Hand-over after the visit to the rental firm that lends robot sets to schools and holiday clubs.

They want a bare four-wheel robot car chassis. Hirers add their own boards, cells, leads and sensors. Volume is 3,000 a year. The cars run on dry indoor floors and get hard use: children jam them, knock them and put them down on one corner.

What it must do:
- Carry 0.5 kg on top at 0.7 m/s or more on the level.
- Climb a 15 degree plywood ramp with that load, for minutes at a time.
- Turn on the spot, loaded, for a few seconds, inside a 250 mm circle.
- Take the whole loaded weight on any one wheel.
- Survive a wheel held fast at full voltage for a few seconds with nothing stripped.

Limits:
- It goes in a tray of 200 x 155 x 75 mm, weighs at most 450 g and has 15 mm of floor clearance.
- Supply is 6 V. The hirers' driver boards give 3 A for each side of the car.
- The top needs 125 x 60 mm of flat area for boards on M3 spacers, and a way up for the leads.
- Hirers count distance with their own optical fork sensors, so one count may be 12 mm of travel at most.

The firm stocks the common small hobby gearmotor as a spare, and any drive must swap with it:
- body 22.6 mm wide and 18.6 mm thick, 70 mm long overall
- two M3 holes 17.5 mm apart, 20.6 mm behind the output axis
- a 4 mm locating stud 12.25 mm behind that axis
- a double-ended 5.4 mm shaft, 3.7 mm across its flats, 37 mm over both ends

Their technician wants to change a drive in 15 minutes with hand tools and a soldering iron.

We have the usual small-products shop: machining, printing, plastics moulding, sheet metal, welding and assembly, with outside suppliers for castings, rubber, springs, wire parts, heat treatment, plating, motors and fasteners.

## Design

**How many wheels drive**

The mass limit is 450 g, but I aim for 370 g. With 0.5 kg on top the car then weighs 0.87 × 9.81 = 8.5 N, or 2.1 N a wheel. On the 15 degree ramp it needs 8.5 × sin 15° = 2.2 N, plus about 0.4 N of rolling resistance at 5%. On 65 mm wheels that is 2.6 × 0.0325 / 4 = 0.021 N m each if all four drive, and 0.042 N m if only two do. A small gearmotor of the stocked size lasts at about 0.03 N m and stalls at about 0.08 N m, so two driven wheels and a castor lose. Steered front wheels lose too, because they can't turn the car on the spot. I take four driven wheels, steered by running the two sides at different speeds.

The price is scrubbing. Axles 110 mm apart and wheels 111 mm apart make the drive force about equal to the side friction. At a friction of 0.5 to 0.8 a turn asks 2.13 × 0.0325 × 0.5 to 0.8 = 0.035 to 0.055 N m a wheel. That is under stall but over the lasting torque, so it is for seconds only.

**Fitting four long drives under a small deck**

From its output axis to the tip of its rotor, a drive is 54.3 mm long. Two of them tail to tail need 108.6 mm, which sets the 110 mm wheelbase. Turned round, the motors would stick out 22 mm beyond the tyres and take every collision. With 26 mm wide tyres the car comes to 175 x 137 x 65 mm and sweeps a 222 mm circle.

The deck is 2 mm aluminium 5052, with four tabs folded down to carry the drives. A flat plate with bolted brackets would add four pieces and their screws to shake loose. A wheel that carries the whole 8.5 N puts 8.5 × 18.5 = 157 N mm into its tab. That is about 6 MPa, and the tab bends by 157 × 18 / (70,000 × 29) = 0.0014 rad, or 0.08 degrees. Behind each bend a slot for spacers leaves only 9.5 mm of the tab's width. There the sheet sees 8.5 × 27 / (9.5 × 2² / 6) = 36 MPa, well under its yield of about 190 MPa. In 2 mm ABS, about 30 times less stiff, the tab alone would bend some 2.4 degrees. Laser cutting also lets the hole pattern change without a tool.

The deck's top is at 53 mm and its underside at 51 mm. The encoder discs reach 45 mm, so 6 mm is left for leads and spacer screws.

**Speed and torque from one gear train**

I could buy whole gearmotors, but the held-wheel case depends on teeth and shaft seats that I want to control. So I buy the size 130 motor and make the gearbox round it, most of it moulded. Each moulding runs to 12,000 a year or more, which suits injection moulds.

The motor turns at 11,700 rpm. A 9-tooth pinion drives a 28-tooth crown gear, and three 14:35 spur stages follow: 28/9 × 2.5³ = 48.6. That gives 240 rpm, or 0.82 m/s free. Two spur stages would be faster, but leave only about 0.013 N m of lasting torque, which fails the ramp. All spur stages share two axes 12.25 mm apart, so one compound gear serves twice.

With the wheel held, the motor's 5 N mm becomes 5 × 48.6 × 0.9⁴ = 160 N mm, if each mesh passes as much as 90%. That is twice the 0.08 N m that such a drive usually gives at stall, and I size the teeth for it. On the output gear's 8.75 mm pitch radius that is 18 N. With module 0.5, a 2.6 mm face and a form factor of 0.3, the roots of this gear and its pinion see about 18.3 / (2.6 × 0.5 × 0.3) = 47 MPa. Acetal stands 60 to 65 MPa. It also runs well on greased steel, so all the gears are acetal.

**A wheel hung on a 2 mm axle**

The wheel's middle plane lies 20 mm outside the outer bearing, so the one-wheel case gives 8.5 × 19.9 = 170 N mm there. The first compound gear idles on the output axis, and as the same gear also runs on the other axis's 2 mm pin, its bore takes only 2 mm of shaft. At that place the moment is 128 N mm, or 163 MPa in a 2 mm round. Acetal would break, so a steel core joins the two moulded shaft ends. Its ends are squared to 1.6 mm. If one square took the full 170 N mm alone its corners would see about 335 MPa, against about 1,600 MPa for spring steel 51CrV4 hardened to HRC 48. The core stays unplated, as plating can make steel this hard brittle, and the gearbox's grease keeps rust off. The outer bearing carries 19 N on 5.4 × 1.6 mm, which is 2.2 MPa, where ABS yields at about 40 MPa. Where the rim begins, the acetal shaft end sees up to 8.5 × 18 / 9 = 17 MPa, at the corners of its flats.

The gearbox is two ABS halves. An LDPE strap hooks over both and draws the motor onto its seat, so once a drive is off the car its motor comes out without tools. ABS in its place would need about ten times the pull.

**Wheels and counting**

The rim is ABS, pressed on the shaft by crush ribs, while the flats carry the torque. The tyre is natural rubber and hollow. A solid one would add about 15 g a wheel and bring the car to 430 g. An ABS disc with 20 slots sits on each inner shaft end, and one slot is π × 65 / 20 = 10.2 mm of travel.

**Assembly, wiring and repair**

The case takes the pin, the shaft with its core, the gears from the crown up, grease, and then the cover with two tapping screws. The motor and strap follow, then the disc. Each drive goes in from inside its tab: its shaft must move 9.2 mm inboard to clear the tab, and 16.4 mm is free between opposite shaft ends. Two M3 x 25 screws and lock nuts hold it, tightened by only 0.15 N m once the nuts seat, so that the ABS doesn't creep. The screw heads clear the rim by 2.1 mm. The wheels go on last, with the inner shaft end backed up.

The hirer's eight leads run under the deck and up through a 13 mm hole. The solder tags face outward between the wheels, where an iron reaches them. A rear drive is a front one turned over, so the front motor's lower tag pairs with the rear motor's upper one.

**Check against the brief**

- Tray: met, 175 x 137 x 65 mm in 200 x 155 x 75 mm. Circle: met, 222 of 250 mm.
- Mass: met by estimate, 370 of 450 g; the first car is to be weighed. Floor clearance: met unloaded, 18 mm under the tabs against 15 mm. If the loaded tyres squash by more than the 3 mm between, the tabs must be shortened.
- Payload of 0.5 kg: met, since the one-wheel case loads the deck harder.
- Speed: to be tested. Rolling takes about 0.0035 of the 0.08 N m, which leaves 0.78 m/s, but drag in the gears and the driver board's voltage drop aren't counted and the margin is only a tenth: 0.6 V lost uses it up. If the car is too slow, it needs a slightly faster motor, still within 3 A a side.
- Ramp: torque met, 0.021 of 0.03 N m. Motor heating is to be tested.
- Turn on the spot: met for seconds only. Long spinning will overheat the motors. Children will do it all the same, so before release each motor, stocked spares included, needs a thermal cut-out, tested to trip while the motor is still safe to touch, yet not on the ramp. This protection is missed, and the model doesn't have it. Current alone is no sure sign: a motor draws about 0.15 + 1.15 × 0.021 / 0.08 = 0.45 A on the ramp and from 0.65 A in a turn, while a resettable fuse is sure to trip only at about twice the current that it holds. So the cut-out must feel the motor's heat, and its trip temperature, its seat on the motor and its wiring are still to be worked out.
- Weight on one wheel: stresses met in core, shaft end, outer bearing, tab and deck. Rim, gearbox halves and tyre squash are to be tested.
- Held wheel: teeth met at 47 MPa for a steady stall, with modest margin. The shock of a sudden jam at speed and the motor's heating are to be tested.
- Current: met, 2 × 1.3 = 2.6 A of the 3 A a side with both motors stalled.
- Top: met, 140 x 68 mm flat where 125 x 60 mm is asked, with holes and slots for M3 and the lead hole.
- Counting: met at 10.2 of 12 mm, with a catch. Pushed home, the disc stands 1.5 mm from the gearbox and no fork fits behind it. The hirer must draw it out flush with the shaft end, which leaves 6.2 mm. The firm hasn't agreed to that yet; if it won't, assembly must set the discs flush.
- Swap with the stocked gearmotor: met on all the given sizes. The body is 22.6 x 18.6 x 69.9 mm, the holes are 17.5 mm apart and 20.6 mm behind the axis, the 4 mm stud is 12.25 mm behind it, and the 5.4 mm shaft is 3.7 mm across its flats and 37 mm long.
- Drive change in 15 minutes: to be tested. The wheel must come off to reach the screws, and each removal wears the crush ribs, so rims are spares too.

A hard sideways kick at the bottom of a tyre isn't covered. It bends the core far more than the car's weight does. As these cars do get knocked, the core is of spring steel, since the gear's bore leaves no room for a thicker one. If one square took it alone, bolt steel of 1,100 MPa would reach its limit at a sideways push of 1,100 / 335 × 170 / 32.5 = 17 N, and the spring steel does so at 25 N. A kick can be harder, so whether the core and the acetal shaft ends hold is to be tested. Knocks above 17 N stay open until then, as the acetal shaft end, taken alone, sees 17 × 32.5 / 9 = 61 MPa there. If the test fails, the core must be thicker and reach further into the rim, and the first compound gear must be a separate piece with a wider bore.

design.py (build123d, millimetres) builds the pieces and their assembly, and ends with product, the parts list, where each made piece names the folder of its shop programs. Its other words: bodies: what moves as one, the first standing still; joins: how the copies of a body hold; joints: a tree, each at 0 in the pose drawn; flexible: thin and springy; couples: gears, screws, belts and cables; rolls: how it runs on the floor; cables: drawn only; order: each copy with the way it comes from, and how far; show: about six seconds of the product at work; along: threaded on before the wire is fixed; carries: the load of its use; yearly: how many are made in a year; spec: the ratings, loads, sizes and flows of such a product; drives: what moves each axis; tools: tool points with their payload; tolerances: datums, sizes and fits that matter, by piece. Part 1 of 2:

FILE: design.py
"""Four-wheel robot car chassis: a folded deck, four TT gearmotors with encoder discs, and four wheels."""

from math import acos, cos, degrees, pi, radians, sin, tan

from build123d import *


# ---- Layout: x forward, y left, z up
WHEELBASE, TRACK = 110, 111
WHEEL_D, WHEEL_W = 65, 26
AXLE_Z = WHEEL_D / 2
# Each drive: name, end (+ front), side (+ left), and the angle at which its wheel stands
DRIVES = [("front left", 1, 1, 60), ("front right", 1, -1, 65), ("rear left", -1, 1, 30), ("rear right", -1, -1, 10)]
DRAFT = 0.6  # degrees, on moulded walls
PRESS = 0.03  # by which a moulded socket is smaller than its steel shaft or pin; flats carry the torque
SEAT_BAND, STEEL_BAND = 0.035, 0.025  # each way, on those sockets and on the core
LEAD_IN = 0.3  # chamfer on sockets, pegs and pins

# ---- Deck
SHEET = 2
DECK_L, DECK_TOP = 140, 53
TAB_Y = 36  # inner face of the tabs
BEND_R = 2  # the least inside radius that 5052 takes
BEND_Y = TAB_Y - BEND_R
RELIEF_W, RELIEF_Y = 1, BEND_Y - SHEET / 2  # slits beside the bends, which would tear without them
TAB_L, TAB_FOOT, TAB_R = 43.5, 18, 6
DECK_HOLE_D = 3.8  # for M3 spacers
DECK_HOLES = [(-55.5, 21.5), (-55.5, -21.5), (-40, 21.5), (-26.5, -21.5), (-10.5, 28.5), (-10.5, -28.5), (8, 0), (28, 0)]
CABLE_HOLE_X, CABLE_HOLE_D = 44.5, 13
EDGE_SLOT_X, EDGE_SLOT_Y, EDGE_SLOT_L = 45.5, 28.5, 34
MID_SLOT_X, MID_SLOT_Y, MID_SLOT_L = 44.5, 13, 38.5
TAB_HUB_D, TAB_STUD_D, TAB_BOLT_D = 10.5, 4.6, 3.4

# ---- Gearbox, in the drive's frame: origin on the output axis, x toward the nose, z outboard
# Its outside is the TT gearmotor standard: 37 x 22.6 x 18.6, holes 17.5 apart, shaft 5.4 with flats 3.7
NOSE_X, BACK_X, NECK_X = 11, -26, -38
BOX_W, BOX_Z, NOSE_R, EDGE_R, WALL = 22.6, 9.3, 4, 0.4, 1.2
FLOOR_Z = BOX_Z - WALL
NECK_R, NECK_Z = 11.2, 8.6
BOLT_X, BOLT_PITCH, BOLT_HOLE_D = -20.6, 17.5, 3.1
LUG_L, LUG_W, LUG_Z, LUG_HOLE_D = 4.6, 5, 1.3, 2.2
HOOK_X, HOOK_L, HOOK_W, HOOK_H = -31, 4.5, 5, 2.6
BARB_L, BARB_Z = 0.5, NECK_Z + 1.8  # the hook's lip, which keeps the strap's bar down
BLADE_L, BLADE_W, SHUT_OFF = 1, HOOK_W + 0.2, 4  # the opening under the lip, and its taper in degrees
STUD_D, STUD_H = 4, 1.8
COLLAR_D, COLLAR_H = 8, 0.4  # round the output bores
BOLT_BOSS_R, SCREW_BOSS_R, PEG_BOSS_R = 2.6, 2.1, 1.8
SCREW_X, SCREW_Y, SCREW_SEAT_Z = -22.9, 5.1, 7.3  # the motor's pinion passes between their bosses
SCREW_D, SCREW_L, PILOT_D, SCREW_POCKET_D = 2, 14, 1.5, 4.1  # tapping screws
PEG_X, PEG_Y, PEG_D, PEG_H, PEG_SEAT = 8.3, 8.6, 1.6, 3, 1.5  # pressed into six-sided seats in the cover, they hold the nose shut
POCKET_X, POCKET_Y, POCKET_D = -24.1, 8.8, 1.5
PIN_D, PIN_L, PIN_FOOT_Z = 2, 18, -8  # ISO 2338 pin
SEAT_Z = -4.55  # top of the case's bosses, for the pin and the inner shaft
WEBS, WEB_T, WEB_H = 6, 0.9, 3.2  # ribs from the inner bearing to the walls, which take a push on the wheel
PLAY, JOURNAL_PLAY, GEAR_PLAY, PIN_PLAY = 0.2, 0.15, 0.1, 0.05  # on the diameter: loose fits, output shaft, gears on steel, pin in the cover
MOTOR_PLAY = 0.05  # a side, round the motor; the thin neck springs open for a large can
DRIVE_Y = TAB_Y - BOX_Z
BOLTS = [(BOLT_X, side * BOLT_PITCH / 2) for side in (1, -1)]
SCREWS = [(SCREW_X, side * SCREW_Y) for side in (1, -1)]
PEGS = [(PEG_X, side * PEG_Y) for side in (1, -1)]
POCKETS = [(POCKET_X, side * POCKET_Y) for side in (1, -1)]

# ---- Gear train: 9:28 and three times 14:35 give 48.6:1
MODULE, PRESSURE, BACKLASH = 0.5, 20, 0.1
MOTOR_TEETH, CROWN_TEETH, PINION_TEETH, WHEEL_TEETH = 9, 28, 14, 35
SHIFT, MOTOR_SHIFT, MOTOR_ADDENDUM = 0.2, 0.4, 0.8
ADDENDUM, DEDENDUM, ROOT_H = 1.1, 1.3, 0.6  # in modules: long teeth with round roots; contact ratio 1.67, and 1.3 with all play taken up
STAGE, CROWN_STAGE = WHEEL_TEETH / PINION_TEETH, CROWN_TEETH / MOTOR_TEETH
PIN_X = -MODULE * (PINION_TEETH + WHEEL_TEETH) / 2
GEAR_HUB_D, THRUST = 4.2, 0.2  # the thrust collars keep the gears' faces apart
GEAR_FACE, COMPOUND_L = 1.5, 4.95
FIRST_GEAR_Z, SECOND_GEAR_Z, OUTPUT_GEAR_Z = -0.1, 3, 4.95  # undersides
CROWN_FOOT_Z, CROWN_ROOT_Z, CROWN_TIP_Z, CROWN_TOP_Z = -4.5, -2.95, -1.95, 2.95
CROWN_STEP_R, CROWN_IN_R, CROWN_OUT_R, CROWN_RIM_R, CROWN_WEB = 4.2, 6.9, 8, 8.1, 1.2
MOTOR_PINION_X, MOTOR_PINION_L = -21, 4
PINION_PRESS = 0.05  # of the motor's pinion, which only its grip keeps on the shaft
END_FLOAT = 0.15  # at each thrust face
SHAFT_D, SHAFT_FLATS, SHAFT_END_Z, SHOULDER_Z = 5.4, 3.7, 18.5, 10.8  # TT double shaft
FLANGE_D, FLANGE_T, TIP_HOLE_D, TIP_HOLE_L = 7.4, 1, 1.4, 4
CORE_D, CORE_L, SQUARE, SQUARE_L = 2, 26, 1.6, 5  # the squared ends lie within the round, so a gear slips over them
FLANGE_Z, INNER_FLANGE_Z = FLOOR_Z - END_FLOAT, -SEAT_Z - END_FLOAT

# ---- Size 130 motor, on the drive's x axis
CAN_D, CAN_FLATS, CAN_L, CAN_WALL = 20, 15, 20, 0.5
CAP_L, CAP_R = 5, 2.4
FRONT_BOSS_D, FRONT_BOSS_L, REAR_BOSS_D, REAR_BOSS_L = 6, 1.6, 10, 2
CAP_X = BACK_X - CAN_L
TAIL_X = CAP_X - CAP_L
ROTOR_SHAFT_D, ROTOR_TIP_X = 2, -54.3
ROTOR_FLAT = 1.5  # across the flat that drives the pinion
KEY_W, KEY_L = 4, 2.4  # the cap's keys, in the can's notches
CRIMP_W, CRIMP_L, GROOVE_W, GROOVE_H = 2, 1.6, 3, 1  # the can's tabs are bent down into grooves of the cap
DENT_X, DENT_Y, DENT_D = -40.5, 2.5, 3  # pressed into the can's flats
TAG_X, TAG_W, TAG_Y, TAG_T = -47.6, 2.2, 8.2, 0.3
ROTOR_R, STACK_X, STACK_L, INSULATOR_T, COIL_T, COIL_H = 6.5, -39, 8, 0.6, 1.5, 2.4
POLES, POLE_W, SHOE_T, ROTOR_SLOT_W = 3, 2.2, 1, 2.2
MAGNET_X, MAGNET_L, MAGNET_ARC, AIR_GAP, SPRING_WIRE = -42, 14, 90, 0.4, 0.6
COMMUTATOR_X, COMMUTATOR_L, COMMUTATOR_D = -49.4, 6.7, 3.6
BUSH_D, BUSH_BORE, BUSH_L, FRONT_BUSH_X, REAR_BUSH_X = 5, 2.04, 1.8, -26.7, -51.8
WASHER_T, FRONT_WASHER_X = 0.5, -27.3

# ---- Fasteners: diameter, length, head diameter and height, length and diameter of the point
MOUNTING_SCREW = (3, 25, 5.6, 2.4, 0.36, 2.3)  # ISO 7045 M3 x 25
HOUSING_SCREW = (SCREW_D, SCREW_L, 3.8, 1.66, 1.6, 0.4)
NUT_FLATS, NUT_H, NUT_BORE, NUT_TOP, NUT_COLLAR = 5.5, 2.4, 3, 4, (5.2, 4.4)  # ISO 10511 M3 with a nylon insert

# ---- Motor strap
STRAP_T, STRAP_W, STRAP_END_W, STRAP_END_X, STRAP_END_R = 1, 9.5, 12.5, -29, 1
BUCKLE_X, BUCKLE_T = NECK_X - 0.3, 1.4  # the raised frame round each window, by which a leg is drawn forward
DISH_D, DISH_FLATS, DISH_EDGE_R, STRAP_BEND_R = 18, 15, 0.7, 2
DOME_D, DOME_T, DOME_HOLE_D = 12.4, 0.8, 3.6  # over the motor's rear boss
DISH_GAP = 0.9  # the dish stands clear of the motor's cap: pressed there, it springs the bars past the hooks' lips
LEG_GAP = 0.6  # beside the motor's cap, into which the legs bow as they are drawn
DISH_X = TAIL_X - DISH_GAP
STRAP_SPLAY = 2.2  # degrees by which the legs open and widen, for the mould
WINDOW_L, WINDOW_W, WINDOW_R = 5.5, 6, 0.5
STRAP_STRETCH = 0.3  # the legs are moulded this much short, and draw the motor onto its seat

# ---- Encoder disc
DISC_D, DISC_T, DISC_SLOTS, DISC_SLOT_W, DISC_SLOT_IN, DISC_SLOT_OUT = 25, 3, 20, 1.1, 6.8, 10.3
DISC_GRIP, CRUSH_RIB_D, CRUSH_PITCH = 1.6, 0.6, 2.4  # its crush ribs hold it anywhere along the flats
CRUSH, SLIP = 0.2, 0.1  # the ribs are tight by CRUSH, and the walls clear the shaft by SLIP

# ---- Wheel, in its own frame: origin in the tyre's middle plane, z outboard
WHEEL_Z = TRACK / 2 - DRIVE_Y
FACE_Z = WHEEL_W / 2
LIP_R, LIP_Z, LIP_STEP, BARREL_R, BORE_R = 25.8, 11.7, 1, 24.6, 23.2
SEAT_LEAN = 0.1  # of the walls that the mould's slides form
RIDGE_R, BEAD_Z, RIDGE_W = 25.4, 9.5, 1.2  # the ridges keep the beads against the lips
LEDGE_R, LEDGE_Z, LEDGE_BACK_Z = 21.3, 7, 5.6
SPOKES, SPOKE_TIP_W, SPOKE_ROOT_R, VALLEY_R = 5, 6.2, 10.6, 3.5
STAR_Z, STAR_TIP_Z, STAR_T, DOME_R, SPOKE_DRAFT = 11.2, 8.4, 2.2, 70, 1.5
JOIN_R = BORE_R + 0.5  # spokes and ribs end inside the barrel's wall
CUP_R, CUP_FLOOR_R, CUP_Z, CUP_WALL = 8.7, 7.8, 6.4, 1.6
BOSS_D, BOSS_Z = 9.5, 8.8
NUBS, NUB_R, NUB_D, NUB_H = 4, 6.4, 1.3, 2
HUB_D, HUB_Z, SOCKET_L = 8.6, SHOULDER_Z - WHEEL_Z, 8
HUB_CRUSH, HUB_CRUSH_ANGLE = 0.15, 30  # four crush ribs grip the shaft's rounds over its whole length; the walls clear it by SLIP
RIB_T, RIB_Z, RIB_R = 1.2, 0.5, 20
STRETCH = 0.02  # of the tyre's beads on the rim
CASING_T = 2.4  # the tyre is hollow
PITCHES, TREAD_H = 25, 1
BLOCK_W, BLOCK_SLANT, BLOCK_IN, BLOCK_OUT, BLOCK_R = 4.8, 3.2, 0.6, 6, 0.5
EDGE_BLOCK_W, EDGE_BLOCK_IN, CASING_R = 5.7, 7.3, 2

BASE = (Align.CENTER, Align.CENTER, Align.MIN)
TOP = (Align.CENTER, Align.CENTER, Align.MAX)


def polar(r, angle):
    return r * cos(radians(angle)), r * sin(radians(angle))


def lean(height):
    """How far a drafted wall leans over that height."""
    return height * tan(radians(DRAFT))


def core_pin(d, depth):
    """A drafted pin standing on z = 0, of diameter d at its tip."""
    return Solid.make_cone(d / 2 + lean(depth), d / 2, depth)


def rim_at(builder, z, d):
    """The round edges of that diameter at that height."""
    return [e for e in builder.edges().filter_by(GeomType.CIRCLE) if abs(e.arc_center.Z - z) < 1e-3 and abs(2 * e.radius - d) < 1e-3]


def across(x):
    """The plane square to the motor's axis at x."""
    return Plane.YZ.offset(x)


def flatted(d, flats):
    """A circle with two flats: the TT shaft and the 130 motor."""
    with BuildSketch(mode=Mode.PRIVATE) as outline:
        Circle(d / 2)
        Rectangle(2 * d, flats, mode=Mode.INTERSECT)
    return outline.sketch


def shaft_socket(depth, grip):
    """The disc's room for a TT shaft, from its mouth on z = 0: a lead-in, drafted walls, and six pointed crush ribs at the deep end."""
    with BuildPart(mode=Mode.PRIVATE) as socket:
        with BuildSketch():
            add(flatted(*[size + SLIP + 2 * lean(depth) for size in (SHAFT_D, SHAFT_FLATS)]))
        extrude(amount=depth, taper=DRAFT)
        on_flats = GridLocations(CRUSH_PITCH, SHAFT_FLATS - CRUSH + CRUSH_RIB_D, 2, 2).locations
        on_rounds = GridLocations(SHAFT_D - CRUSH + CRUSH_RIB_D, 0, 2, 1).locations
        with Locations(*on_flats, *on_rounds):
            with Locations(Pos(0, 0, depth - grip) * Rot(0, 0, 90)):
                Cylinder(CRUSH_RIB_D / 2, grip, align=BASE, mode=Mode.SUBTRACT)
                Cone(SLIP / 4, CRUSH_RIB_D / 2, 2 * LEAD_IN, align=TOP, mode=Mode.SUBTRACT)
        with BuildSketch():
            add(flatted(SHAFT_D + SLIP + 2 * LEAD_IN, SHAFT_FLATS + SLIP + 2 * LEAD_IN))
        extrude(amount=2 * LEAD_IN, taper=40)
    return socket.part


# ---------------------------------------------------------------- deck


def tab_holes():
    """(x, z, diameter) of the holes in a front tab: wheel hub, gearbox stud and two screws."""
    axle = WHEELBASE / 2
    return [(axle, AXLE_Z, TAB_HUB_D), (axle + PIN_X, AXLE_Z, TAB_STUD_D), *[(axle + x, AXLE_Z + y, TAB_BOLT_D) for x, y in BOLTS]]


def make_deck():
    tab_x = DECK_L / 2 - TAB_L
    bend_z = DECK_TOP - SHEET - BEND_R
    with BuildPart(mode=Mode.PRIVATE) as tab:
        with BuildSketch(Plane.YZ.offset(tab_x)):
            with Locations((BEND_Y, bend_z)):
                Circle(BEND_R + SHEET)
                Circle(BEND_R, mode=Mode.SUBTRACT)
                Rectangle(BEND_R + SHEET, BEND_R + SHEET, align=Align.MIN, mode=Mode.INTERSECT)
            with Locations((TAB_Y, TAB_FOOT)):
                Rectangle(SHEET, bend_z - TAB_FOOT, align=Align.MIN)
        extrude(amount=TAB_L)
        fillet(tab.edges().filter_by(Axis.Y).group_by(Axis.Z)[0], TAB_R)
        with BuildSketch(Plane.XZ.offset(-TAB_Y)):
            for x, z, d in tab_holes():
                with Locations((x, z)):
                    Circle(d / 2)
        extrude(amount=-SHEET, mode=Mode.SUBTRACT)
        mirror(about=Plane.YZ)
        mirror(about=Plane.XZ)
    with BuildPart() as deck:
        with BuildSketch(Plane.XY.offset(DECK_TOP)):
            Rectangle(DECK_L, 2 * BEND_Y)
            Rectangle(2 * tab_x, 2 * TAB_Y)
            with GridLocations(2 * tab_x - RELIEF_W, 2 * TAB_Y, 2, 2):
                SlotOverall(2 * (TAB_Y - RELIEF_Y), RELIEF_W, rotation=90, mode=Mode.SUBTRACT)
            with Locations(*DECK_HOLES):
                Circle(DECK_HOLE_D / 2, mode=Mode.SUBTRACT)
            with Locations((CABLE_HOLE_X, 0)):
                Circle(CABLE_HOLE_D / 2, mode=Mode.SUBTRACT)
            with GridLocations(2 * EDGE_SLOT_X, 2 * EDGE_SLOT_Y, 2, 2):
                SlotOverall(EDGE_SLOT_L, DECK_HOLE_D, mode=Mode.SUBTRACT)
            with Locations((MID_SLOT_X, MID_SLOT_Y), (MID_SLOT_X, -MID_SLOT_Y)):
                SlotOverall(MID_SLOT_L, DECK_HOLE_D, mode=Mode.SUBTRACT)
        extrude(amount=-SHEET)
        add(tab.part)
    return deck.part


# ---------------------------------------------------------------- gearbox housing


def gear_room():
    """The room for the gears in one half. The bosses stand in its corners and are tied to both walls."""
    with BuildPart(mode=Mode.PRIVATE) as room:
        with BuildSketch():
            with Locations(((NOSE_X + BACK_X) / 2, 0)):
                Rectangle(NOSE_X - BACK_X - 2 * WALL, BOX_W - 2 * WALL)
            for side in (1, -1):
                rear = [(BOLT_X, BOX_W / 2), (BOLT_X, BOLT_PITCH / 2), (SCREW_X + 1, SCREW_Y), (SCREW_X, SCREW_Y - WALL), (BACK_X, SCREW_Y - WALL), (BACK_X, BOX_W / 2)]
                front = [(PEG_X, BOX_W / 2), (PEG_X, PEG_Y), (NOSE_X, PEG_Y), (NOSE_X, BOX_W / 2)]
                for corner in (rear, front):
                    Polygon(*[(x, side * y) for x, y in corner], align=None, mode=Mode.SUBTRACT)
        extrude(amount=FLOOR_Z, taper=DRAFT)
        fillet(room.edges().group_by(Axis.Z)[-1], EDGE_R)
        for centres, r in ((BOLTS, BOLT_BOSS_R), (SCREWS, SCREW_BOSS_R), (PEGS, PEG_BOSS_R)):
            with Locations(*centres):
                Cone(r, r + lean(FLOOR_Z), FLOOR_Z, align=BASE, mode=Mode.SUBTRACT)
    return room.part


def neck(r, height, start, end):
    """Half a barrel on the motor's axis with a flat at that height; its ends are drafted."""
    with BuildPart(mode=Mode.PRIVATE) as barrel:
        with BuildSketch(Plane.XZ):
            Polygon((start, 0), (end, 0), (end - lean(height), height), (start + lean(height), height), align=None)
        extrude(amount=BOX_W, both=True)
        with BuildSketch(across(start - 1)):
            Circle(r)
        extrude(amount=end - start + 2, mode=Mode.INTERSECT)
    return barrel.part


def barb_opening():
    """Through the neck's wall and up to the hook's lip, whose underside the mould's core forms."""
    foot = CAN_FLATS / 2 - 1
    spread = (BARB_Z - foot) * tan(radians(SHUT_OFF))
    with BuildPart(mode=Mode.PRIVATE) as opening:
        for z, more in ((foot, spread), (BARB_Z, 0)):
            with BuildSketch(Plane.XY.offset(z)):
                with Locations((HOOK_X, 0)):
                    Rectangle(BLADE_L + more, BLADE_W + 2 * more, align=(Align.MIN, Align.CENTER))
        loft(ruled=True)
    return opening.part


def housing_half():
    """What case and cover have in common, standing on the joint face."""
    with BuildPart(mode=Mode.PRIVATE) as half:
        with BuildSketch() as plan:
            with Locations(((NOSE_X + BACK_X) / 2, 0)):
                Rectangle(NOSE_X - BACK_X, BOX_W)
            fillet(plan.vertices().group_by(Axis.X)[-1], NOSE_R)
        extrude(amount=BOX_Z, taper=DRAFT)
        fillet(half.edges().group_by(Axis.Z)[-1], EDGE_R)
        add(neck(NECK_R, NECK_Z, NECK_X, BACK_X + WALL / 2))
        # nose lug
        with BuildSketch():
            with Locations((NOSE_X, 0)):
                RectangleRounded(2 * LUG_L, LUG_W, 0.6)
        extrude(amount=LUG_Z)
        with Locations((NOSE_X + LUG_L / 2, 0)):
            Hole(LUG_HOLE_D / 2)
        # the strap's hook, with its ramp toward the tail and its lip toward the nose
        with BuildSketch(Plane.XZ):
            Polygon((HOOK_X - HOOK_L, NECK_Z), (HOOK_X + BARB_L, NECK_Z), (HOOK_X + BARB_L, NECK_Z + HOOK_H), (HOOK_X - BARB_L, NECK_Z + HOOK_H), align=None)
        extrude(amount=HOOK_W / 2, both=True)
        add(barb_opening(), mode=Mode.SUBTRACT)
        # rooms for the gears and the size 130 motor
        add(gear_room(), mode=Mode.SUBTRACT)
        add(neck(CAN_D / 2 + MOTOR_PLAY, CAN_FLATS / 2 + MOTOR_PLAY, NECK_X - 1, BACK_X + lean(CAN_FLATS / 2)), mode=Mode.SUBTRACT)
        with BuildSketch(across(BACK_X - 1)):
            Circle(FRONT_BOSS_D / 2 + MOTOR_PLAY)
        extrude(amount=FRONT_BOSS_L + 1.2, mode=Mode.SUBTRACT)
        # output bearing and mounting holes
        with Locations((0, 0, BOX_Z)):
            Cylinder(COLLAR_D / 2, COLLAR_H, align=BASE)
        Hole((SHAFT_D + JOURNAL_PLAY) / 2)
        with Locations(*BOLTS):
            add(core_pin(BOLT_HOLE_D, BOX_Z), mode=Mode.SUBTRACT)
        # the rear corners are cored out
        with Locations(*POCKETS):
            add(core_pin(POCKET_D, FLOOR_Z), mode=Mode.SUBTRACT)
    return half.part


def floor_webs():
    """Drafted ribs on the floor of a half, from the output bearing out to the walls and to the pin's boss."""
    with BuildPart(mode=Mode.PRIVATE) as web:
        with BuildSketch(across(FLANGE_D / 2 - 0.5)):
            root = WEB_T / 2 + lean(WEB_H)
            Polygon((-WEB_T / 2, FLOOR_Z - WEB_H), (WEB_T / 2, FLOOR_Z - WEB_H), (root, FLOOR_Z), (-root, FLOOR_Z), align=None)
        extrude(amount=-PIN_X - FLANGE_D / 2 + 0.5)
    with BuildPart(mode=Mode.PRIVATE) as webs:
        with PolarLocations(0, WEBS):
            add(web.part)
        with Locations(((NOSE_X + BACK_X) / 2, 0)):
            Box(NOSE_X - BACK_X - WALL, BOX_W - WALL, BOX_Z, align=BASE, mode=Mode.INTERSECT)
    return webs.part


def make_gearbox_case():
    """The inboard half, which carries the pin, the pegs and the screws' pilot holes."""
    with BuildPart() as case:
        add(housing_half())
        add(floor_webs())
        with Locations(*SCREWS):
            add(core_pin(PILOT_D, FLOOR_Z), mode=Mode.SUBTRACT)
        mirror(about=Plane.XY, mode=Mode.REPLACE)
        # the inner shaft's bearing and thrust face
        with Locations((0, 0, -FLOOR_Z)):
            Cone(COLLAR_D / 2 + lean(FLOOR_Z + SEAT_Z), COLLAR_D / 2, FLOOR_Z + SEAT_Z, align=BASE)
        Hole((SHAFT_D + JOURNAL_PLAY) / 2)
        chamfer(rim_at(case, SEAT_Z, SHAFT_D + JOURNAL_PLAY), LEAD_IN)
        # the pin is pressed in, and the cover shuts it in
        with Locations((PIN_X, 0, -FLOOR_Z)):
            Cone(GEAR_HUB_D / 2 + 0.2, GEAR_HUB_D / 2, FLOOR_Z + SEAT_Z, align=BASE)
        with Locations((PIN_X, 0, PIN_FOOT_Z)):
            Cylinder((PIN_D - PRESS) / 2, BOX_Z, align=BASE, mode=Mode.SUBTRACT)
        chamfer(rim_at(case, SEAT_Z, PIN_D - PRESS), LEAD_IN)
        with Locations(*PEGS):
            Cylinder(PEG_D / 2, PEG_H, align=BASE)
        chamfer(rim_at(case, PEG_H, PEG_D), LEAD_IN)
    return case.part


def make_gearbox_cover():
    """The outboard half, which lies on the tab; its stud holds the pin's other end."""
    with BuildPart() as cover:
        add(housing_half())
        with Locations((PIN_X, 0, BOX_Z)):
            Cylinder(STUD_D / 2, STUD_H, align=BASE)
        chamfer(rim_at(cover, BOX_Z + STUD_H, STUD_D), LEAD_IN)
        with Locations((PIN_X, 0)):
            Cylinder((PIN_D + PIN_PLAY) / 2, PIN_FOOT_Z + PIN_L + PLAY, align=BASE, mode=Mode.SUBTRACT)
        chamfer(rim_at(cover, FLOOR_Z, PIN_D + PIN_PLAY), LEAD_IN)
        # straight seats for the pegs, cored on toward the floor
        with BuildSketch():
            with Locations(*PEGS):
                RegularPolygon(PEG_SEAT / 2, 6, major_radius=False)
        extrude(amount=PEG_H + LEAD_IN, mode=Mode.SUBTRACT)
        with Locations(*PEGS):
            add(core_pin(PEG_D - LEAD_IN, FLOOR_Z - 1), mode=Mode.SUBTRACT)
            Cone(PEG_SEAT / 2 + LEAD_IN, PEG_SEAT / 2 - LEAD_IN, 2 * LEAD_IN, align=BASE, mode=Mode.SUBTRACT)
        # the screws' heads are sunk under the mounting face
        with Locations(*[(x, y, SCREW_SEAT_Z - WALL) for x, y in SCREWS]):
            Cone(SCREW_BOSS_R + 0.85, SCREW_BOSS_R + 0.9, FLOOR_Z - SCREW_SEAT_Z + WALL, align=BASE)
        with Locations(*BOLTS):
            add(core_pin(BOLT_HOLE_D, BOX_Z), mode=Mode.SUBTRACT)
        with Locations(*SCREWS):
            add(core_pin(SCREW_D + PLAY, SCREW_SEAT_Z), mode=Mode.SUBTRACT)
            with Locations((0, 0, SCREW_SEAT_Z)):
                Cylinder(SCREW_POCKET_D / 2, BOX_Z, align=BASE, mode=Mode.SUBTRACT)
    return cover.part


# ---------------------------------------------------------------- gears


def flank(teeth, shift, r):
    """Half the angle, in degrees, that an involute tooth takes up at radius r."""
    pressure = radians(PRESSURE)
    roll = acos(min(MODULE * teeth / 2 * cos(pressure) / r, 1))
    thickness = pi / 2 + 2 * shift * tan(pressure) - BACKLASH / 2 / MODULE
    return degrees(thickness / teeth + tan(pressure) - pressure - tan(roll) + roll)


def spur(teeth, shift, addendum=ADDENDUM):
    """The outline of a spur gear with fully rounded roots, with a tooth on +x."""
    pitch = MODULE * teeth / 2
    root, tip = pitch - MODULE * (DEDENDUM - shift), pitch + MODULE * (addendum + shift)
    start = max(pitch * cos(radians(PRESSURE)), root + MODULE * ROOT_H)
    radii, step = (start, (start + tip) / 2, tip), 360 / teeth
    foot = flank(teeth, shift, start)
    with BuildSketch(mode=Mode.PRIVATE) as outline:
        with BuildLine():
            for k in range(teeth):
                at = k * step
                for side in (-1, 1):
                    ThreePointArc(*[polar(r, at + side * flank(teeth, shift, r)) for r in radii])
                Line(*[polar(tip, at + side * flank(teeth, shift, tip)) for side in (-1, 1)])
                ThreePointArc(polar(start, at + foot), polar(root, at + step / 2), polar(start, at + step - foot))
        make_face()
    return outline.sketch


def crown_tooth(r):
    """A crown tooth's section at radius r: the rack that the motor's pinion rolls on there."""
    rolling = r / CROWN_STAGE
    slope = tan(acos(MODULE * MOTOR_TEETH / 2 * cos(radians(PRESSURE)) / rolling))
    half = pi * r / CROWN_TEETH - rolling * radians(flank(MOTOR_TEETH, MOTOR_SHIFT, rolling)) - BACKLASH / 2
    root, tip = (half - (z + rolling) * slope for z in (CROWN_ROOT_Z, CROWN_TIP_Z))
    return (-root, CROWN_ROOT_Z), (root, CROWN_ROOT_Z), (tip, CROWN_TIP_Z), (-tip, CROWN_TIP_Z)


def make_motor_pinion():
    """Its bore takes the motor's D shaft; the flat lies on -x."""
    with BuildPart() as pinion:
        with BuildSketch():
            add(spur(MOTOR_TEETH, MOTOR_SHIFT, MOTOR_ADDENDUM))
        extrude(amount=MOTOR_PINION_L)
        with BuildSketch():
            Circle((ROTOR_SHAFT_D - PINION_PRESS) / 2)
            with Locations((ROTOR_SHAFT_D - ROTOR_FLAT, 0)):
                Rectangle(ROTOR_SHAFT_D - PINION_PRESS, ROTOR_SHAFT_D, mode=Mode.INTERSECT)
        extrude(amount=MOTOR_PINION_L, mode=Mode.SUBTRACT)
        ends = pinion.faces().sort_by(Axis.Z)
        chamfer([edge for end in (ends[0], ends[-1]) for edge in end.inner_wires()[0].edges()], LEAD_IN)
    return pinion.part


def make_crown_gear():
    with BuildPart(mode=Mode.PRIVATE) as tooth:
        for r in (CROWN_IN_R, CROWN_OUT_R):
            with BuildSketch(across(r)):
                Polygon(*crown_tooth(r), align=None)
        loft(ruled=True)
    with BuildPart() as gear:
        with Locations((0, 0, CROWN_ROOT_Z)):
            Cylinder(CROWN_RIM_R, CROWN_WEB, align=TOP)
            Cylinder(GEAR_HUB_D / 2, CROWN_ROOT_Z - CROWN_FOOT_Z, align=TOP)
            # a plain foot under the pinion keeps the mould's teeth short
            Cylinder(CROWN_STEP_R, CROWN_TIP_Z - CROWN_ROOT_Z, align=BASE)
        with PolarLocations(0, CROWN_TEETH):
            add(tooth.part)
        with BuildSketch(Plane.XY.offset(CROWN_ROOT_Z)):
            add(spur(PINION_TEETH, SHIFT))
        extrude(amount=CROWN_TOP_Z - 2 * THRUST - CROWN_ROOT_Z)
        with Locations((0, 0, CROWN_TOP_Z)):
            Cylinder(GEAR_HUB_D / 2, 2 * THRUST, align=TOP)
        Hole((PIN_D + GEAR_PLAY) / 2)
        chamfer(rim_at(gear, CROWN_FOOT_Z, PIN_D + GEAR_PLAY), LEAD_IN)
    return gear.part


def make_compound_gear():
    with BuildPart() as gear:
        Cylinder(GEAR_HUB_D / 2, THRUST, align=BASE)
        with BuildSketch(Plane.XY.offset(THRUST)):
            add(spur(WHEEL_TEETH, -SHIFT))
        extrude(amount=GEAR_FACE)
        with BuildSketch(Plane.XY.offset(THRUST + GEAR_FACE)):
            add(spur(PINION_TEETH, SHIFT))
        extrude(amount=COMPOUND_L - THRUST - GEAR_FACE)
        Hole((PIN_D + GEAR_PLAY) / 2)
        chamfer(rim_at(gear, 0, PIN_D + GEAR_PLAY), LEAD_IN)
    return gear.part


def core_end(under=0, square_l=SQUARE_L):
    """One half of the core from its middle up, that much under size: round, then squared, with a chamfered tip."""
    r = (CORE_D - under) / 2
    with BuildPart(mode=Mode.PRIVATE) as end:
        Cylinder(r, CORE_L / 2, align=BASE)
        chamfer(end.edges().group_by(Axis.Z)[-1], LEAD_IN)
        with BuildSketch(Plane.XY.offset(CORE_L / 2)):
            Circle(CORE_D)
            Rectangle(SQUARE - under, SQUARE - under, mode=Mode.SUBTRACT)
        extrude(amount=-square_l, mode=Mode.SUBTRACT)
    return end.part


def shaft_end(start, flange_z):
    """One end of the TT double shaft from that height up: sleeve, thrust flange, journal, flats, and the core's socket."""
    with BuildPart(mode=Mode.PRIVATE) as shaft:
        with Locations((0, 0, flange_z)):
            Cone(GEAR_HUB_D / 2, GEAR_HUB_D / 2 + 0.1, flange_z - start, align=TOP)
            Cylinder(FLANGE_D / 2, FLANGE_T, align=TOP)
            Cylinder(SHAFT_D / 2, SHOULDER_Z - flange_z, align=BASE)
        with BuildSketch(Plane.XY.offset(SHOULDER_Z)):
            add(flatted(SHAFT_D, SHAFT_FLATS))
        extrude(amount=SHAFT_END_Z - SHOULDER_Z)
        chamfer(shaft.edges().group_by(Axis.Z)[-1], LEAD_IN)
        # the round takes the bending and the square the torque; the core stops on its tip
        add(core_end(PRESS, SQUARE_L - LEAD_IN), mode=Mode.SUBTRACT)
        with Locations((0, 0, SHAFT_END_Z)):
            Hole(TIP_HOLE_D / 2, TIP_HOLE_L)
    return shaft.part


def make_output_gear():
    with BuildPart() as gear:
        with BuildSketch(Plane.XY.offset(OUTPUT_GEAR_Z + THRUST)):
            add(spur(WHEEL_TEETH, -SHIFT))
            Circle(CORE_D * 0.75, mode=Mode.SUBTRACT)
        extrude(amount=FLANGE_Z - OUTPUT_GEAR_Z - 2 * THRUST)
        add(shaft_end(OUTPUT_GEAR_Z, FLANGE_Z))
        chamfer(rim_at(gear, OUTPUT_GEAR_Z, CORE_D - PRESS), LEAD_IN)
    return gear.part


def make_inner_shaft():
    """Its sleeve carries the first compound gear clear of the crown."""
    start = END_FLOAT - FIRST_GEAR_Z
    with BuildPart() as shaft:
        add(shaft_end(start, INNER_FLANGE_Z))
        # the core is free in the sleeve, and grips as far as in the output gear
        with Locations((0, 0, start)):
            add(core_pin(CORE_D + LEAD_IN, OUTPUT_GEAR_Z - start), mode=Mode.SUBTRACT)
        with Locations((0, 0, OUTPUT_GEAR_Z)):
            Cone((CORE_D + LEAD_IN) / 2, (CORE_D - PRESS) / 2, LEAD_IN, align=BASE, mode=Mode.SUBTRACT)
    return shaft.part


def make_output_core():
    """Squared at both ends, and hardened to HRC 48, as it takes the overhung wheel's moment; the first compound gear idles on its round middle."""
    with BuildPart() as core:
        add(core_end())
        mirror(about=Plane.XY)
    return core.part


def make_encoder_disc():
    with BuildPart() as disc:
        with BuildSketch():
            Circle(DISC_D / 2)
            with PolarLocations((DISC_SLOT_IN + DISC_SLOT_OUT) / 2, DISC_SLOTS):
                Rectangle(DISC_SLOT_OUT - DISC_SLOT_IN, DISC_SLOT_W, mode=Mode.SUBTRACT)
        extrude(amount=DISC_T)
        # socket for the TT shaft, alike from both faces
        half = shaft_socket(DISC_T / 2, DISC_GRIP / 2)
        add(half, mode=Mode.SUBTRACT)
        mirror(half, about=Plane.XY.offset(DISC_T / 2), mode=Mode.SUBTRACT)
    return disc.part


# ---------------------------------------------------------------- motor strap


def splay(length):
    return length * tan(radians(STRAP_SPLAY))


def strap_outline(grown, raised=0):
    """In side view, all that lies within the strap's inner face (grown 0) or its outer one, on which the buckles are raised."""
    buckle = [(BUCKLE_X, NECK_Z + grown + raised)] if raised else []
    upper = [(DISH_X - grown, CAN_FLATS / 2 + LEG_GAP + grown), (BUCKLE_X, NECK_Z + grown), *buckle,
             (STRAP_END_X, NECK_Z + splay(STRAP_END_X - BUCKLE_X) + grown + raised)]
    with BuildSketch(mode=Mode.PRIVATE) as outline:
        Polygon(*[(x, -z) for x, z in upper], *upper[::-1], align=None)
        fillet(outline.vertices().group_by(Axis.X)[0], STRAP_BEND_R + grown)
    return outline.sketch


def strap_window():
    """Its front bar pulls on the hook."""
    with BuildSketch(mode=Mode.PRIVATE) as window:
        with Locations((HOOK_X - STRAP_STRETCH - WINDOW_L / 2, 0)):
            RectangleRounded(WINDOW_L, WINDOW_W, WINDOW_R)
    return window.sketch


def make_motor_strap():
    boss_x = TAIL_X - REAR_BOSS_L
    with BuildPart(mode=Mode.PRIVATE) as dish:
        with BuildSketch(across(DISH_X)):
            add(flatted(DISH_D, DISH_FLATS))
        extrude(amount=-STRAP_T)
        fillet(dish.edges().group_by(Axis.X)[0], DISH_EDGE_R)
        # its dome bears on the motor's rear boss
        with BuildSketch(across(DISH_X)):
            Circle(DOME_D / 2)
        extrude(amount=boss_x - DOME_T - DISH_X)
        fillet(dish.edges().group_by(Axis.X)[0], DISH_EDGE_R)
    with BuildPart() as strap:
        with BuildSketch(Plane.XZ):
            add(strap_outline(STRAP_T, BUCKLE_T - STRAP_T))
            add(strap_outline(0), mode=Mode.SUBTRACT)
        extrude(amount=STRAP_END_W, both=True)
        # narrow along the can, wide at the buckles
        with BuildSketch() as plan:
            tail = DISH_X - STRAP_T
            edge = [(tail, STRAP_W / 2 - splay(BUCKLE_X - tail) / 2), (BUCKLE_X, STRAP_W / 2 + splay(BUCKLE_X - tail) / 2),
                    (BUCKLE_X, STRAP_END_W / 2 - splay(STRAP_END_X - BUCKLE_X)), (STRAP_END_X, STRAP_END_W / 2)]
            Polygon(*[(x, -y) for x, y in edge], *edge[::-1], align=None)
            fillet(plan.vertices().group_by(Axis.X)[-1], STRAP_END_R)
        extrude(amount=BOX_W, both=True, mode=Mode.INTERSECT)
        add(dish.part)
        with BuildSketch(across(boss_x)):
            Circle((REAR_BOSS_D + PLAY) / 2)
        extrude(amount=REAR_BOSS_L, mode=Mode.SUBTRACT)
        with BuildSketch(across(boss_x)):
            Circle(DOME_HOLE_D / 2)
        extrude(amount=-DOME_T, mode=Mode.SUBTRACT)
        with BuildSketch():
            add(strap_window())
        extrude(amount=BOX_W, both=True, mode=Mode.SUBTRACT)
    return strap.part


# ---------------------------------------------------------------- wheel


def star_back():
    """The back of the wheel's face in section, from the cup out to the barrel."""
    return [(CUP_FLOOR_R + CUP_WALL - 0.2, CUP_Z - CUP_WALL), (CUP_R + CUP_WALL - 0.4, STAR_Z - STAR_T - 0.2),
            ((CUP_R + JOIN_R) / 2, STAR_Z - STAR_T - 1.2), (LEDGE_R - 1, LEDGE_BACK_Z), (JOIN_R, LEDGE_BACK_Z)]


def star():
    """Five tapered spokes, domed, with the cup and its boss in the middle."""
    foot = CUP_Z - CUP_WALL - 1
    spoke = [(BARREL_R, -SPOKE_TIP_W / 2), (BARREL_R, SPOKE_TIP_W / 2), polar(SPOKE_ROOT_R, 180 / SPOKES)]
    with BuildPart(mode=Mode.PRIVATE) as face:
        with BuildSketch(Plane.XY.offset(foot)) as plan:
            Polygon(*[Vector(*p).rotate(Axis.Z, k * 360 / SPOKES) for k in range(SPOKES) for p in spoke], align=None)
            fillet([v for v in plan.vertices() if Vector(v).length < LEDGE_R], VALLEY_R)
        extrude(amount=FACE_Z - foot, taper=SPOKE_DRAFT)
        with BuildSketch(Plane.XZ) as dish:
            with BuildLine():
                Polyline((CUP_R, STAR_Z), (CUP_FLOOR_R, CUP_Z), (BOSS_D / 2 + 0.1, CUP_Z), (BOSS_D / 2, BOSS_Z), (0, BOSS_Z),
                         (0, CUP_Z - CUP_WALL), *star_back(), (JOIN_R, STAR_TIP_Z))
                RadiusArc((JOIN_R, STAR_TIP_Z), (CUP_R, STAR_Z), -DOME_R)
            make_face()
            fillet([v for v in dish.vertices() if v.Y > BOSS_Z - 0.01 and 0 < v.X < CUP_R + 0.01], EDGE_R)
        revolve(axis=Axis.Z, mode=Mode.INTERSECT)
        # the spokes' edges are blended
        dome = max((f for f in face.faces() if f.bounding_box().min.Z > STAR_TIP_Z - 0.01), key=lambda f: f.area)
        fillet([e for e in dome.outer_wire().edges() if (e @ 0.5).Z > STAR_TIP_Z + 0.01], EDGE_R)
    return face.part


def spoke_rib():
    """Behind a spoke, from the hub to the barrel; its top edge is buried in the face."""
    hub = HUB_D / 2 - 0.5
    with BuildPart(mode=Mode.PRIVATE) as rib:
        with BuildSketch(Plane.XZ):
            with BuildLine():
                Polyline((hub, RIB_Z), (hub, CUP_Z - 1), (CUP_FLOOR_R + 1, CUP_Z - 1), *[(r - 0.3, z + 0.6) for r, z in star_back()[1:-1]],
                         (JOIN_R, LEDGE_BACK_Z + 0.6), (JOIN_R, RIB_Z))
                RadiusArc((JOIN_R, RIB_Z), (hub, RIB_Z), -RIB_R)
            make_face()
        extrude(amount=RIB_T, both=True)
        with BuildSketch(Plane.YZ):
            root, tip = RIB_T / 2 + lean(STAR_Z - RIB_Z), RIB_T / 2 - lean(STAR_Z - RIB_Z)
            Polygon((-tip, RIB_Z - 1), (tip, RIB_Z - 1), (root, STAR_Z), (-root, STAR_Z), align=None)
        extrude(amount=LIP_R, mode=Mode.INTERSECT)
    return rib.part


def make_rim():
    with BuildPart() as rim:
        # the barrel: outside a lip, a bead seat and a ridge at each end; inside the stepped lip and the ledge under the spokes
        with BuildSketch(Plane.XZ) as barrel:
            seat = [(BARREL_R, BEAD_Z - RIDGE_W - SEAT_LEAN), (RIDGE_R, BEAD_Z - RIDGE_W), (RIDGE_R, BEAD_Z - SEAT_LEAN), (BARREL_R, BEAD_Z),
                    (BARREL_R, LIP_Z), (LIP_R, LIP_Z + SEAT_LEAN), (LIP_R, FACE_Z)]
            bore = [(BARREL_R - 0.1, FACE_Z), (BARREL_R - 0.3, FACE_Z - LIP_STEP + 0.2), (BORE_R + 0.15, FACE_Z - LIP_STEP), (BORE_R, LEDGE_Z),
                    (LEDGE_R + 0.1, LEDGE_Z), (LEDGE_R, LEDGE_BACK_Z), (BORE_R, LEDGE_BACK_Z), (BORE_R + lean(FACE_Z + LEDGE_BACK_Z), -FACE_Z)]
            Polygon(*[(r, -z) for r, z in seat[::-1]], *seat, *bore, align=None)
            fillet([v for v in barrel.vertices() if abs(v.Y) > FACE_Z - 0.01], EDGE_R)
        revolve(axis=Axis.Z)
        add(star())
        with Locations((0, 0, CUP_Z)):
            with PolarLocations(NUB_R, NUBS):
                Cone(NUB_D / 2 + 0.1, NUB_D / 2 - 0.1, NUB_H, align=BASE)
        with Locations((0, 0, HUB_Z)):
            Cone(HUB_D / 2, HUB_D / 2 + lean(CUP_Z - HUB_Z), CUP_Z - HUB_Z - CUP_WALL / 2, align=BASE)
        with PolarLocations(0, SPOKES):
            add(spoke_rib())
        # drafted socket for the TT shaft, cored on up into the boss
        with BuildSketch(Plane.XY.offset(HUB_Z)):
            add(flatted(*[size + SLIP + 2 * lean(SOCKET_L) for size in (SHAFT_D, SHAFT_FLATS)]))
        extrude(amount=SOCKET_L, taper=DRAFT, mode=Mode.SUBTRACT)
        chamfer(rim.faces().sort_by(Axis.Z)[0].inner_wires()[0].edges(), LEAD_IN)
        # the crush ribs keep the wheel on, and the flats carry the torque
        crush_x, crush_y = polar((SHAFT_D - HUB_CRUSH + CRUSH_RIB_D) / 2, HUB_CRUSH_ANGLE)
        with Locations((0, 0, HUB_Z + 2 * LEAD_IN)):
            with GridLocations(2 * crush_x, 2 * crush_y, 2, 2):
                Cylinder(CRUSH_RIB_D / 2, SOCKET_L - 2 * LEAD_IN, align=BASE)
                Cone(CRUSH_RIB_D / 4, CRUSH_RIB_D / 2, LEAD_IN, align=TOP)
        with BuildSketch(Plane.XY.offset(HUB_Z + SOCKET_L)):
            add(flatted(SHAFT_D - LEAD_IN, SHAFT_FLATS - LEAD_IN))
        extrude(amount=BOSS_Z - STAR_T - HUB_Z - SOCKET_L, taper=DRAFT, mode=Mode.SUBTRACT)
    return rim.part


def make_tyre():
    top = WHEEL_D / 2
    crown, bead = top - TREAD_H, BARREL_R * (1 - STRETCH)
    with BuildPart(mode=Mode.PRIVATE) as blocks:
        # one pitch: two slanted blocks that form a chevron, and two shoulder blocks
        with BuildSketch(Plane.YZ.offset(top + TREAD_H)) as plan:
            for side in (1, -1):
                half, low, high = BLOCK_W / 2, side * BLOCK_IN, side * BLOCK_OUT
                Polygon(*[(-half, high), (BLOCK_SLANT - half, low), (BLOCK_SLANT + half, low), (half, high)][::side], align=None)
                with Locations((0, side * (EDGE_BLOCK_IN + FACE_Z / 2))):
                    Rectangle(EDGE_BLOCK_W, FACE_Z)
            fillet(plan.vertices(), BLOCK_R)
        extrude(amount=-4 * TREAD_H)
        with BuildSketch(Plane.XZ) as band:
            edge = [(top, FACE_Z - 0.1), (crown - 0.7, FACE_Z - 0.1), (crown - 1.4, FACE_Z - 1.5)]
            Polygon(*[(r, -z) for r, z in edge[::-1]], *edge, align=None)
            fillet(band.vertices().group_by(Axis.X)[-1], CASING_R - 0.5)
        revolve(axis=Axis.Z, mode=Mode.INTERSECT)
    with BuildPart() as tyre:
        with BuildSketch(Plane.XZ) as casing:
            # the beads lie between the rim's lips and ridges
            wall = [(crown, FACE_Z), (LIP_R + 1.5, FACE_Z), (LIP_R + 0.25, FACE_Z - EDGE_R), (LIP_R + 0.05, LIP_Z + SEAT_LEAN), (bead, LIP_Z), (bead, BEAD_Z),
                    (RIDGE_R + 0.1, BEAD_Z), (RIDGE_R + 1, FACE_Z - CASING_T), (crown - CASING_T, FACE_Z - CASING_T)]
            Polygon(*wall, *[(r, -z) for r, z in wall[::-1]], align=None)
            fillet([v for v in casing.vertices() if v.X > LIP_R + 2], CASING_R)
        revolve(axis=Axis.Z)
        with PolarLocations(0, PITCHES):
            add(blocks.part)
    return tyre.part


# ---------------------------------------------------------------- bought: the size 130 motor


def sleeve(outer, bore, length):
    """A ring on the motor's axis, from x = 0."""
    with BuildPart(mode=Mode.PRIVATE) as ring:
        with BuildSketch(Plane.YZ):
            Circle(outer / 2)
            Circle(bore / 2, mode=Mode.SUBTRACT)
        extrude(amount=length)
    return ring.part


def cap_keys():
    """The two keys of the end cap, in the can's notches."""
    with BuildPart(mode=Mode.PRIVATE) as keys:
        with BuildSketch(across(CAP_X)):
            Circle(CAN_D / 2)
            Circle(CAN_D / 2 - CAN_WALL - 0.5, mode=Mode.SUBTRACT)
            Rectangle(2 * CAN_D, KEY_W, mode=Mode.INTERSECT)
        extrude(amount=KEY_L)
    return keys.part

def make_motor_can():
    with BuildPart() as can:
        with BuildSketch(across(CAP_X)):
            add(flatted(CAN_D, CAN_FLATS))
        extrude(amount=CAN_L)
        fillet(can.edges().group_by(Axis.X)[-1], 0.8)
        with BuildSketch(across(BACK_X)):
            Circle(FRONT_BOSS_D / 2)
        extrude(amount=FRONT_BOSS_L)
        with BuildSketch(across(CAP_X)):
            add(flatted(CAN_D - 2 * CAN_WALL, CAN_FLATS - 2 * CAN_WALL))
        extrude(amount=CAN_L - CAN_WALL, mode=Mode.SUBTRACT)
        with BuildSketch(across(FRONT_BUSH_X)):
            Circle(BUSH_D / 2)
        extrude(amount=BUSH_L, mode=Mode.SUBTRACT)
        with BuildSketch(across(BACK_X)):
            Circle(ROTOR_SHAFT_D / 2 + 0.4)
        extrude(amount=FRONT_BOSS_L, mode=Mode.SUBTRACT)
        add(cap_keys(), mode=Mode.SUBTRACT)
        with BuildSketch():
            root, high, low = CAP_X + KEY_L, CAN_D / 2 - 0.1, CAN_D / 2 - GROOVE_H
            Polygon((root, high), (root - CRIMP_L, low + CAN_WALL), (root - CRIMP_L, low), (root, high - CAN_WALL), align=None)
            mirror(about=Plane.XZ)
        extrude(amount=CRIMP_W / 2, both=True)
        with Locations((DENT_X, DENT_Y, CAN_FLATS / 2), (DENT_X, -DENT_Y, -CAN_FLATS / 2)):
            Cylinder(DENT_D / 2, CAN_WALL, mode=Mode.SUBTRACT)
    return can.part


def make_motor_brush():
    """A leaf that lies on the commutator, and its solder tag on the cap's outboard flat."""
    flat, leaf_y = CAN_FLATS / 2, COMMUTATOR_D / 2
    with BuildPart() as brush:
        with BuildSketch(Plane.XY.offset(flat)):
            with Locations((0, leaf_y)):
                Rectangle(TAG_W, TAG_Y - TAG_W / 2 - leaf_y, align=(Align.CENTER, Align.MIN))
            with Locations((0, TAG_Y - TAG_W / 2)):
                Circle(TAG_W / 2)
            with Locations((0, TAG_Y - TAG_W / 2 - 0.3)):
                SlotOverall(1.8, 1.1, rotation=90, mode=Mode.SUBTRACT)
        extrude(amount=-TAG_T)
        with Locations((0, leaf_y, flat)):
            Box(TAG_W, 0.15, flat + 1.5, align=(Align.CENTER, Align.MIN, Align.MAX))
    return brush.part


def brush_places():
    return [Pos(TAG_X, 0, 0) * Rot(0, 0, angle) for angle in (0, 180)]


def make_motor_cap():
    brush = make_motor_brush()
    with BuildPart() as cap:
        with BuildSketch(across(TAIL_X)):
            add(flatted(CAN_D, CAN_FLATS))
        extrude(amount=CAP_L)
        fillet(cap.edges().group_by(Axis.X)[0], CAP_R)
        with BuildSketch(across(TAIL_X)):
            Circle(REAR_BOSS_D / 2)
        extrude(amount=-REAR_BOSS_L)
        fillet(cap.edges().group_by(Axis.X)[0], 0.6)
        with BuildSketch(across(CAP_X)):
            add(flatted(CAN_D - 2 * CAN_WALL, CAN_FLATS - 2 * CAN_WALL))
        extrude(amount=KEY_L)
        add(cap_keys())
        with BuildSketch(across(REAR_BUSH_X + BUSH_L)):
            add(flatted(CAN_D - 4.5, CAN_FLATS - 4))
        extrude(amount=2 * CAP_L, mode=Mode.SUBTRACT)
        with BuildSketch(across(REAR_BUSH_X)):
            Circle(BUSH_D / 2)
        extrude(amount=BUSH_L, mode=Mode.SUBTRACT)
        with BuildSketch(across(REAR_BUSH_X)):
            Circle(ROTOR_SHAFT_D / 2 + 0.4)
        extrude(amount=-REAR_BOSS_L, mode=Mode.SUBTRACT)
        # the grooves that the crimping tool enters by
        with Locations((TAIL_X, CAN_D / 2, 0), (TAIL_X, -CAN_D / 2, 0)):
            Box(2 * (CAP_L + KEY_L), 2 * GROOVE_H, GROOVE_W, mode=Mode.SUBTRACT)
        with Locations(*brush_places()):
            add(brush, mode=Mode.SUBTRACT)
    return cap.part


def make_motor_magnet():
    with BuildPart() as magnet:
        with BuildSketch(across(MAGNET_X)):
            Circle(CAN_D / 2 - CAN_WALL)
            Circle(ROTOR_R + AIR_GAP, mode=Mode.SUBTRACT)
            Polygon((0, 0), polar(CAN_D, -MAGNET_ARC / 2), polar(CAN_D, MAGNET_ARC / 2), align=None, mode=Mode.INTERSECT)
        extrude(amount=MAGNET_L)
    return magnet.part


def make_magnet_spring():
    """A hairpin on the can's flat, wedged between the magnets' edges."""
    flat = CAN_FLATS / 2 - CAN_WALL
    with BuildPart() as spring:
        with BuildSketch(Plane.XY.offset(flat)):
            with Locations((MAGNET_X + MAGNET_L / 2, 0)):
                RectangleRounded(MAGNET_L, 2 * (flat - SPRING_WIRE), 5 * SPRING_WIRE)
            offset(amount=-SPRING_WIRE, mode=Mode.SUBTRACT)
            with Locations((MAGNET_X, 0)):
                Rectangle(MAGNET_L / 2, CAN_D, mode=Mode.SUBTRACT)
        extrude(amount=-SPRING_WIRE)
    return spring.part


def pole_outline(r):
    """The three-pole lamination."""
    with BuildSketch(mode=Mode.PRIVATE) as outline:
        Circle(r)
        Circle(ROTOR_R - SHOE_T, mode=Mode.SUBTRACT)
        with PolarLocations(ROTOR_R, POLES, 180 / POLES):
            Rectangle(4 * SHOE_T, ROTOR_SLOT_W, mode=Mode.SUBTRACT)
        Circle(POLE_W)
        with PolarLocations(0, POLES):
            Rectangle(ROTOR_R - SHOE_T + 0.2, POLE_W, align=(Align.MIN, Align.CENTER))
        Circle(ROTOR_SHAFT_D / 2, mode=Mode.SUBTRACT)
    return outline.sketch


def make_rotor():
    with BuildPart() as rotor:
        with BuildSketch(across(ROTOR_TIP_X)):
            Circle(ROTOR_SHAFT_D / 2)
        extrude(amount=MOTOR_PINION_X + MOTOR_PINION_L - ROTOR_TIP_X)
        chamfer(rotor.edges().filter_by(GeomType.CIRCLE), LEAD_IN)
        # the flat, on whose shoulder the pinion stops
        with Locations((MOTOR_PINION_X, 0, ROTOR_SHAFT_D / 2 - ROTOR_FLAT)):
            Box(MOTOR_PINION_L, ROTOR_SHAFT_D, ROTOR_SHAFT_D, align=(Align.MIN, Align.CENTER, Align.MAX), mode=Mode.SUBTRACT)
        with BuildSketch(across(STACK_X)):
            add(pole_outline(ROTOR_R))
        extrude(amount=STACK_L)
    return rotor.part


def make_rotor_insulator():
    """Its sleeve spaces the stack from the commutator, or from the front thrust washer."""
    with BuildPart() as insulator:
        with BuildSketch(Plane.YZ):
            add(pole_outline(ROTOR_R - 0.3))
        extrude(amount=INSULATOR_T)
        add(sleeve(COMMUTATOR_D, ROTOR_SHAFT_D, FRONT_WASHER_X - STACK_X - STACK_L))
    return insulator.part


def make_rotor_coil():
    length = STACK_L + 2 * INSULATOR_T
    with BuildPart() as coil:
        with BuildSketch(Plane.XZ.offset(-POLE_W - 0.1)):
            with Locations((STACK_X + STACK_L / 2, 0)):
                RectangleRounded(length + 2 * COIL_T, POLE_W + 2 * COIL_T, COIL_T)
                Rectangle(length, POLE_W, mode=Mode.SUBTRACT)
        extrude(amount=-COIL_H)
    return coil.part


def make_commutator():
    with BuildPart() as commutator:
        add(sleeve(COMMUTATOR_D, ROTOR_SHAFT_D, COMMUTATOR_L))
        with BuildSketch(Plane.YZ):
            with PolarLocations(COMMUTATOR_D / 2, POLES):
                Rectangle(0.6, 0.3)
        extrude(amount=COMMUTATOR_L, mode=Mode.SUBTRACT)
        # a riser on each bar takes the coils' ends
        with BuildSketch(across(COMMUTATOR_L)):
            with PolarLocations(COMMUTATOR_D / 2 + 0.7, POLES, 180 / POLES):
                Rectangle(2, 1)
        extrude(amount=-0.4)
    return commutator.part


# ---------------------------------------------------------------- bought: fasteners


def pan_screw(d, length, head_d, head_h, point_l, point_d):
    """Cross-recessed pan head on z = 0, shank toward -z."""
    with BuildPart(mode=Mode.PRIVATE) as screw:
        Cylinder(head_d / 2, head_h, align=BASE)
        fillet(screw.edges().group_by(Axis.Z)[-1], head_h / 2)
        Cylinder(d / 2, length - point_l, align=TOP)
        with Locations((0, 0, -length)):
            Cone(point_d / 2, d / 2, point_l, align=BASE)
        with BuildSketch(Plane.XY.offset(head_h)):
            Rectangle(d, d / 4)
            Rectangle(d / 4, d)
        extrude(amount=-head_h / 2, mode=Mode.SUBTRACT)
    return screw.part


def make_nut():
    with BuildPart() as nut:
        with BuildSketch(Plane.XZ) as ring:
            with Locations((NUT_BORE / 2, 0)):
                Rectangle(NUT_FLATS / 2 / cos(radians(30)) + 0.05 - NUT_BORE / 2, NUT_H, align=Align.MIN)
            chamfer(ring.vertices().group_by(Axis.X)[-1], 0.4)
        revolve(axis=Axis.Z)
        with BuildSketch():
            RegularPolygon(NUT_FLATS / 2, 6, major_radius=False)
        extrude(amount=NUT_H, mode=Mode.INTERSECT)
        with Locations((0, 0, NUT_H)):
            Cone(*[d / 2 for d in NUT_COLLAR], NUT_TOP - NUT_H, align=BASE)
        Hole(NUT_BORE / 2)
    return nut.part


def make_gear_pin():
    with BuildPart() as pin:
        Cylinder(PIN_D / 2, PIN_L, align=BASE)
        chamfer(pin.edges().filter_by(GeomType.CIRCLE), 0.2)
    return pin.part


# ---------------------------------------------------------------- assembly


def drive_frame(end, side):
    return Plane((end * WHEELBASE / 2, side * DRIVE_Y, AXLE_Z), x_dir=(end, 0, 0), z_dir=(0, side, 0)).location


def train(angle):
    """Where the turning pieces of one drive stand when its wheel is at that angle, teeth in mesh."""
    second = -STAGE * angle
    first = 180 / PINION_TEETH - STAGE * second
    crown = -STAGE * first
    return {"wheel": Rot(0, 0, angle),
            "second gear": Pos(PIN_X, 0, SECOND_GEAR_Z) * Rot(0, 0, second),
            "first gear": Pos(0, 0, FIRST_GEAR_Z) * Rot(0, 0, first),
            "crown": Pos(PIN_X, 0, 0) * Rot(0, 0, crown),
            "rotor": Rot(-CROWN_STAGE * crown, 0, 0),
            "housing": Location()}


def places(body, *spots):
    """The places of a piece in all four drives, on that body."""
    return [drive_frame(end, side) * train(angle)[body] * spot for _, end, side, angle in DRIVES for spot in spots or [Location()]]


if __name__ == "__main__":
    FLIP = Rot(180, 0, 0)
    deck, case, cover, strap = make_deck(), make_gearbox_case(), make_gearbox_cover(), make_motor_strap()
    pinion, crown, compound = make_motor_pinion(), make_crown_gear(), make_compound_gear()
    output, inner, core, disc = make_output_gear(), make_inner_shaft(), make_output_core(), make_encoder_disc()
    rim, tyre = make_rim(), make_tyre()
    can, cap, brush, magnet, spring = make_motor_can(), make_motor_cap(), make_motor_brush(), make_motor_magnet(), make_magnet_spring()
    rotor, insulator, coil, commutator = make_rotor(), make_rotor_insulator(), make_rotor_coil(), make_commutator()
    bush, washer = sleeve(BUSH_D, BUSH_BORE, BUSH_L), sleeve(COMMUTATOR_D, ROTOR_SHAFT_D, WASHER_T)
    bolt, screw = pan_screw(*MOUNTING_SCREW), pan_screw(*HOUSING_SCREW)
    nut, pin = make_nut(), make_gear_pin()
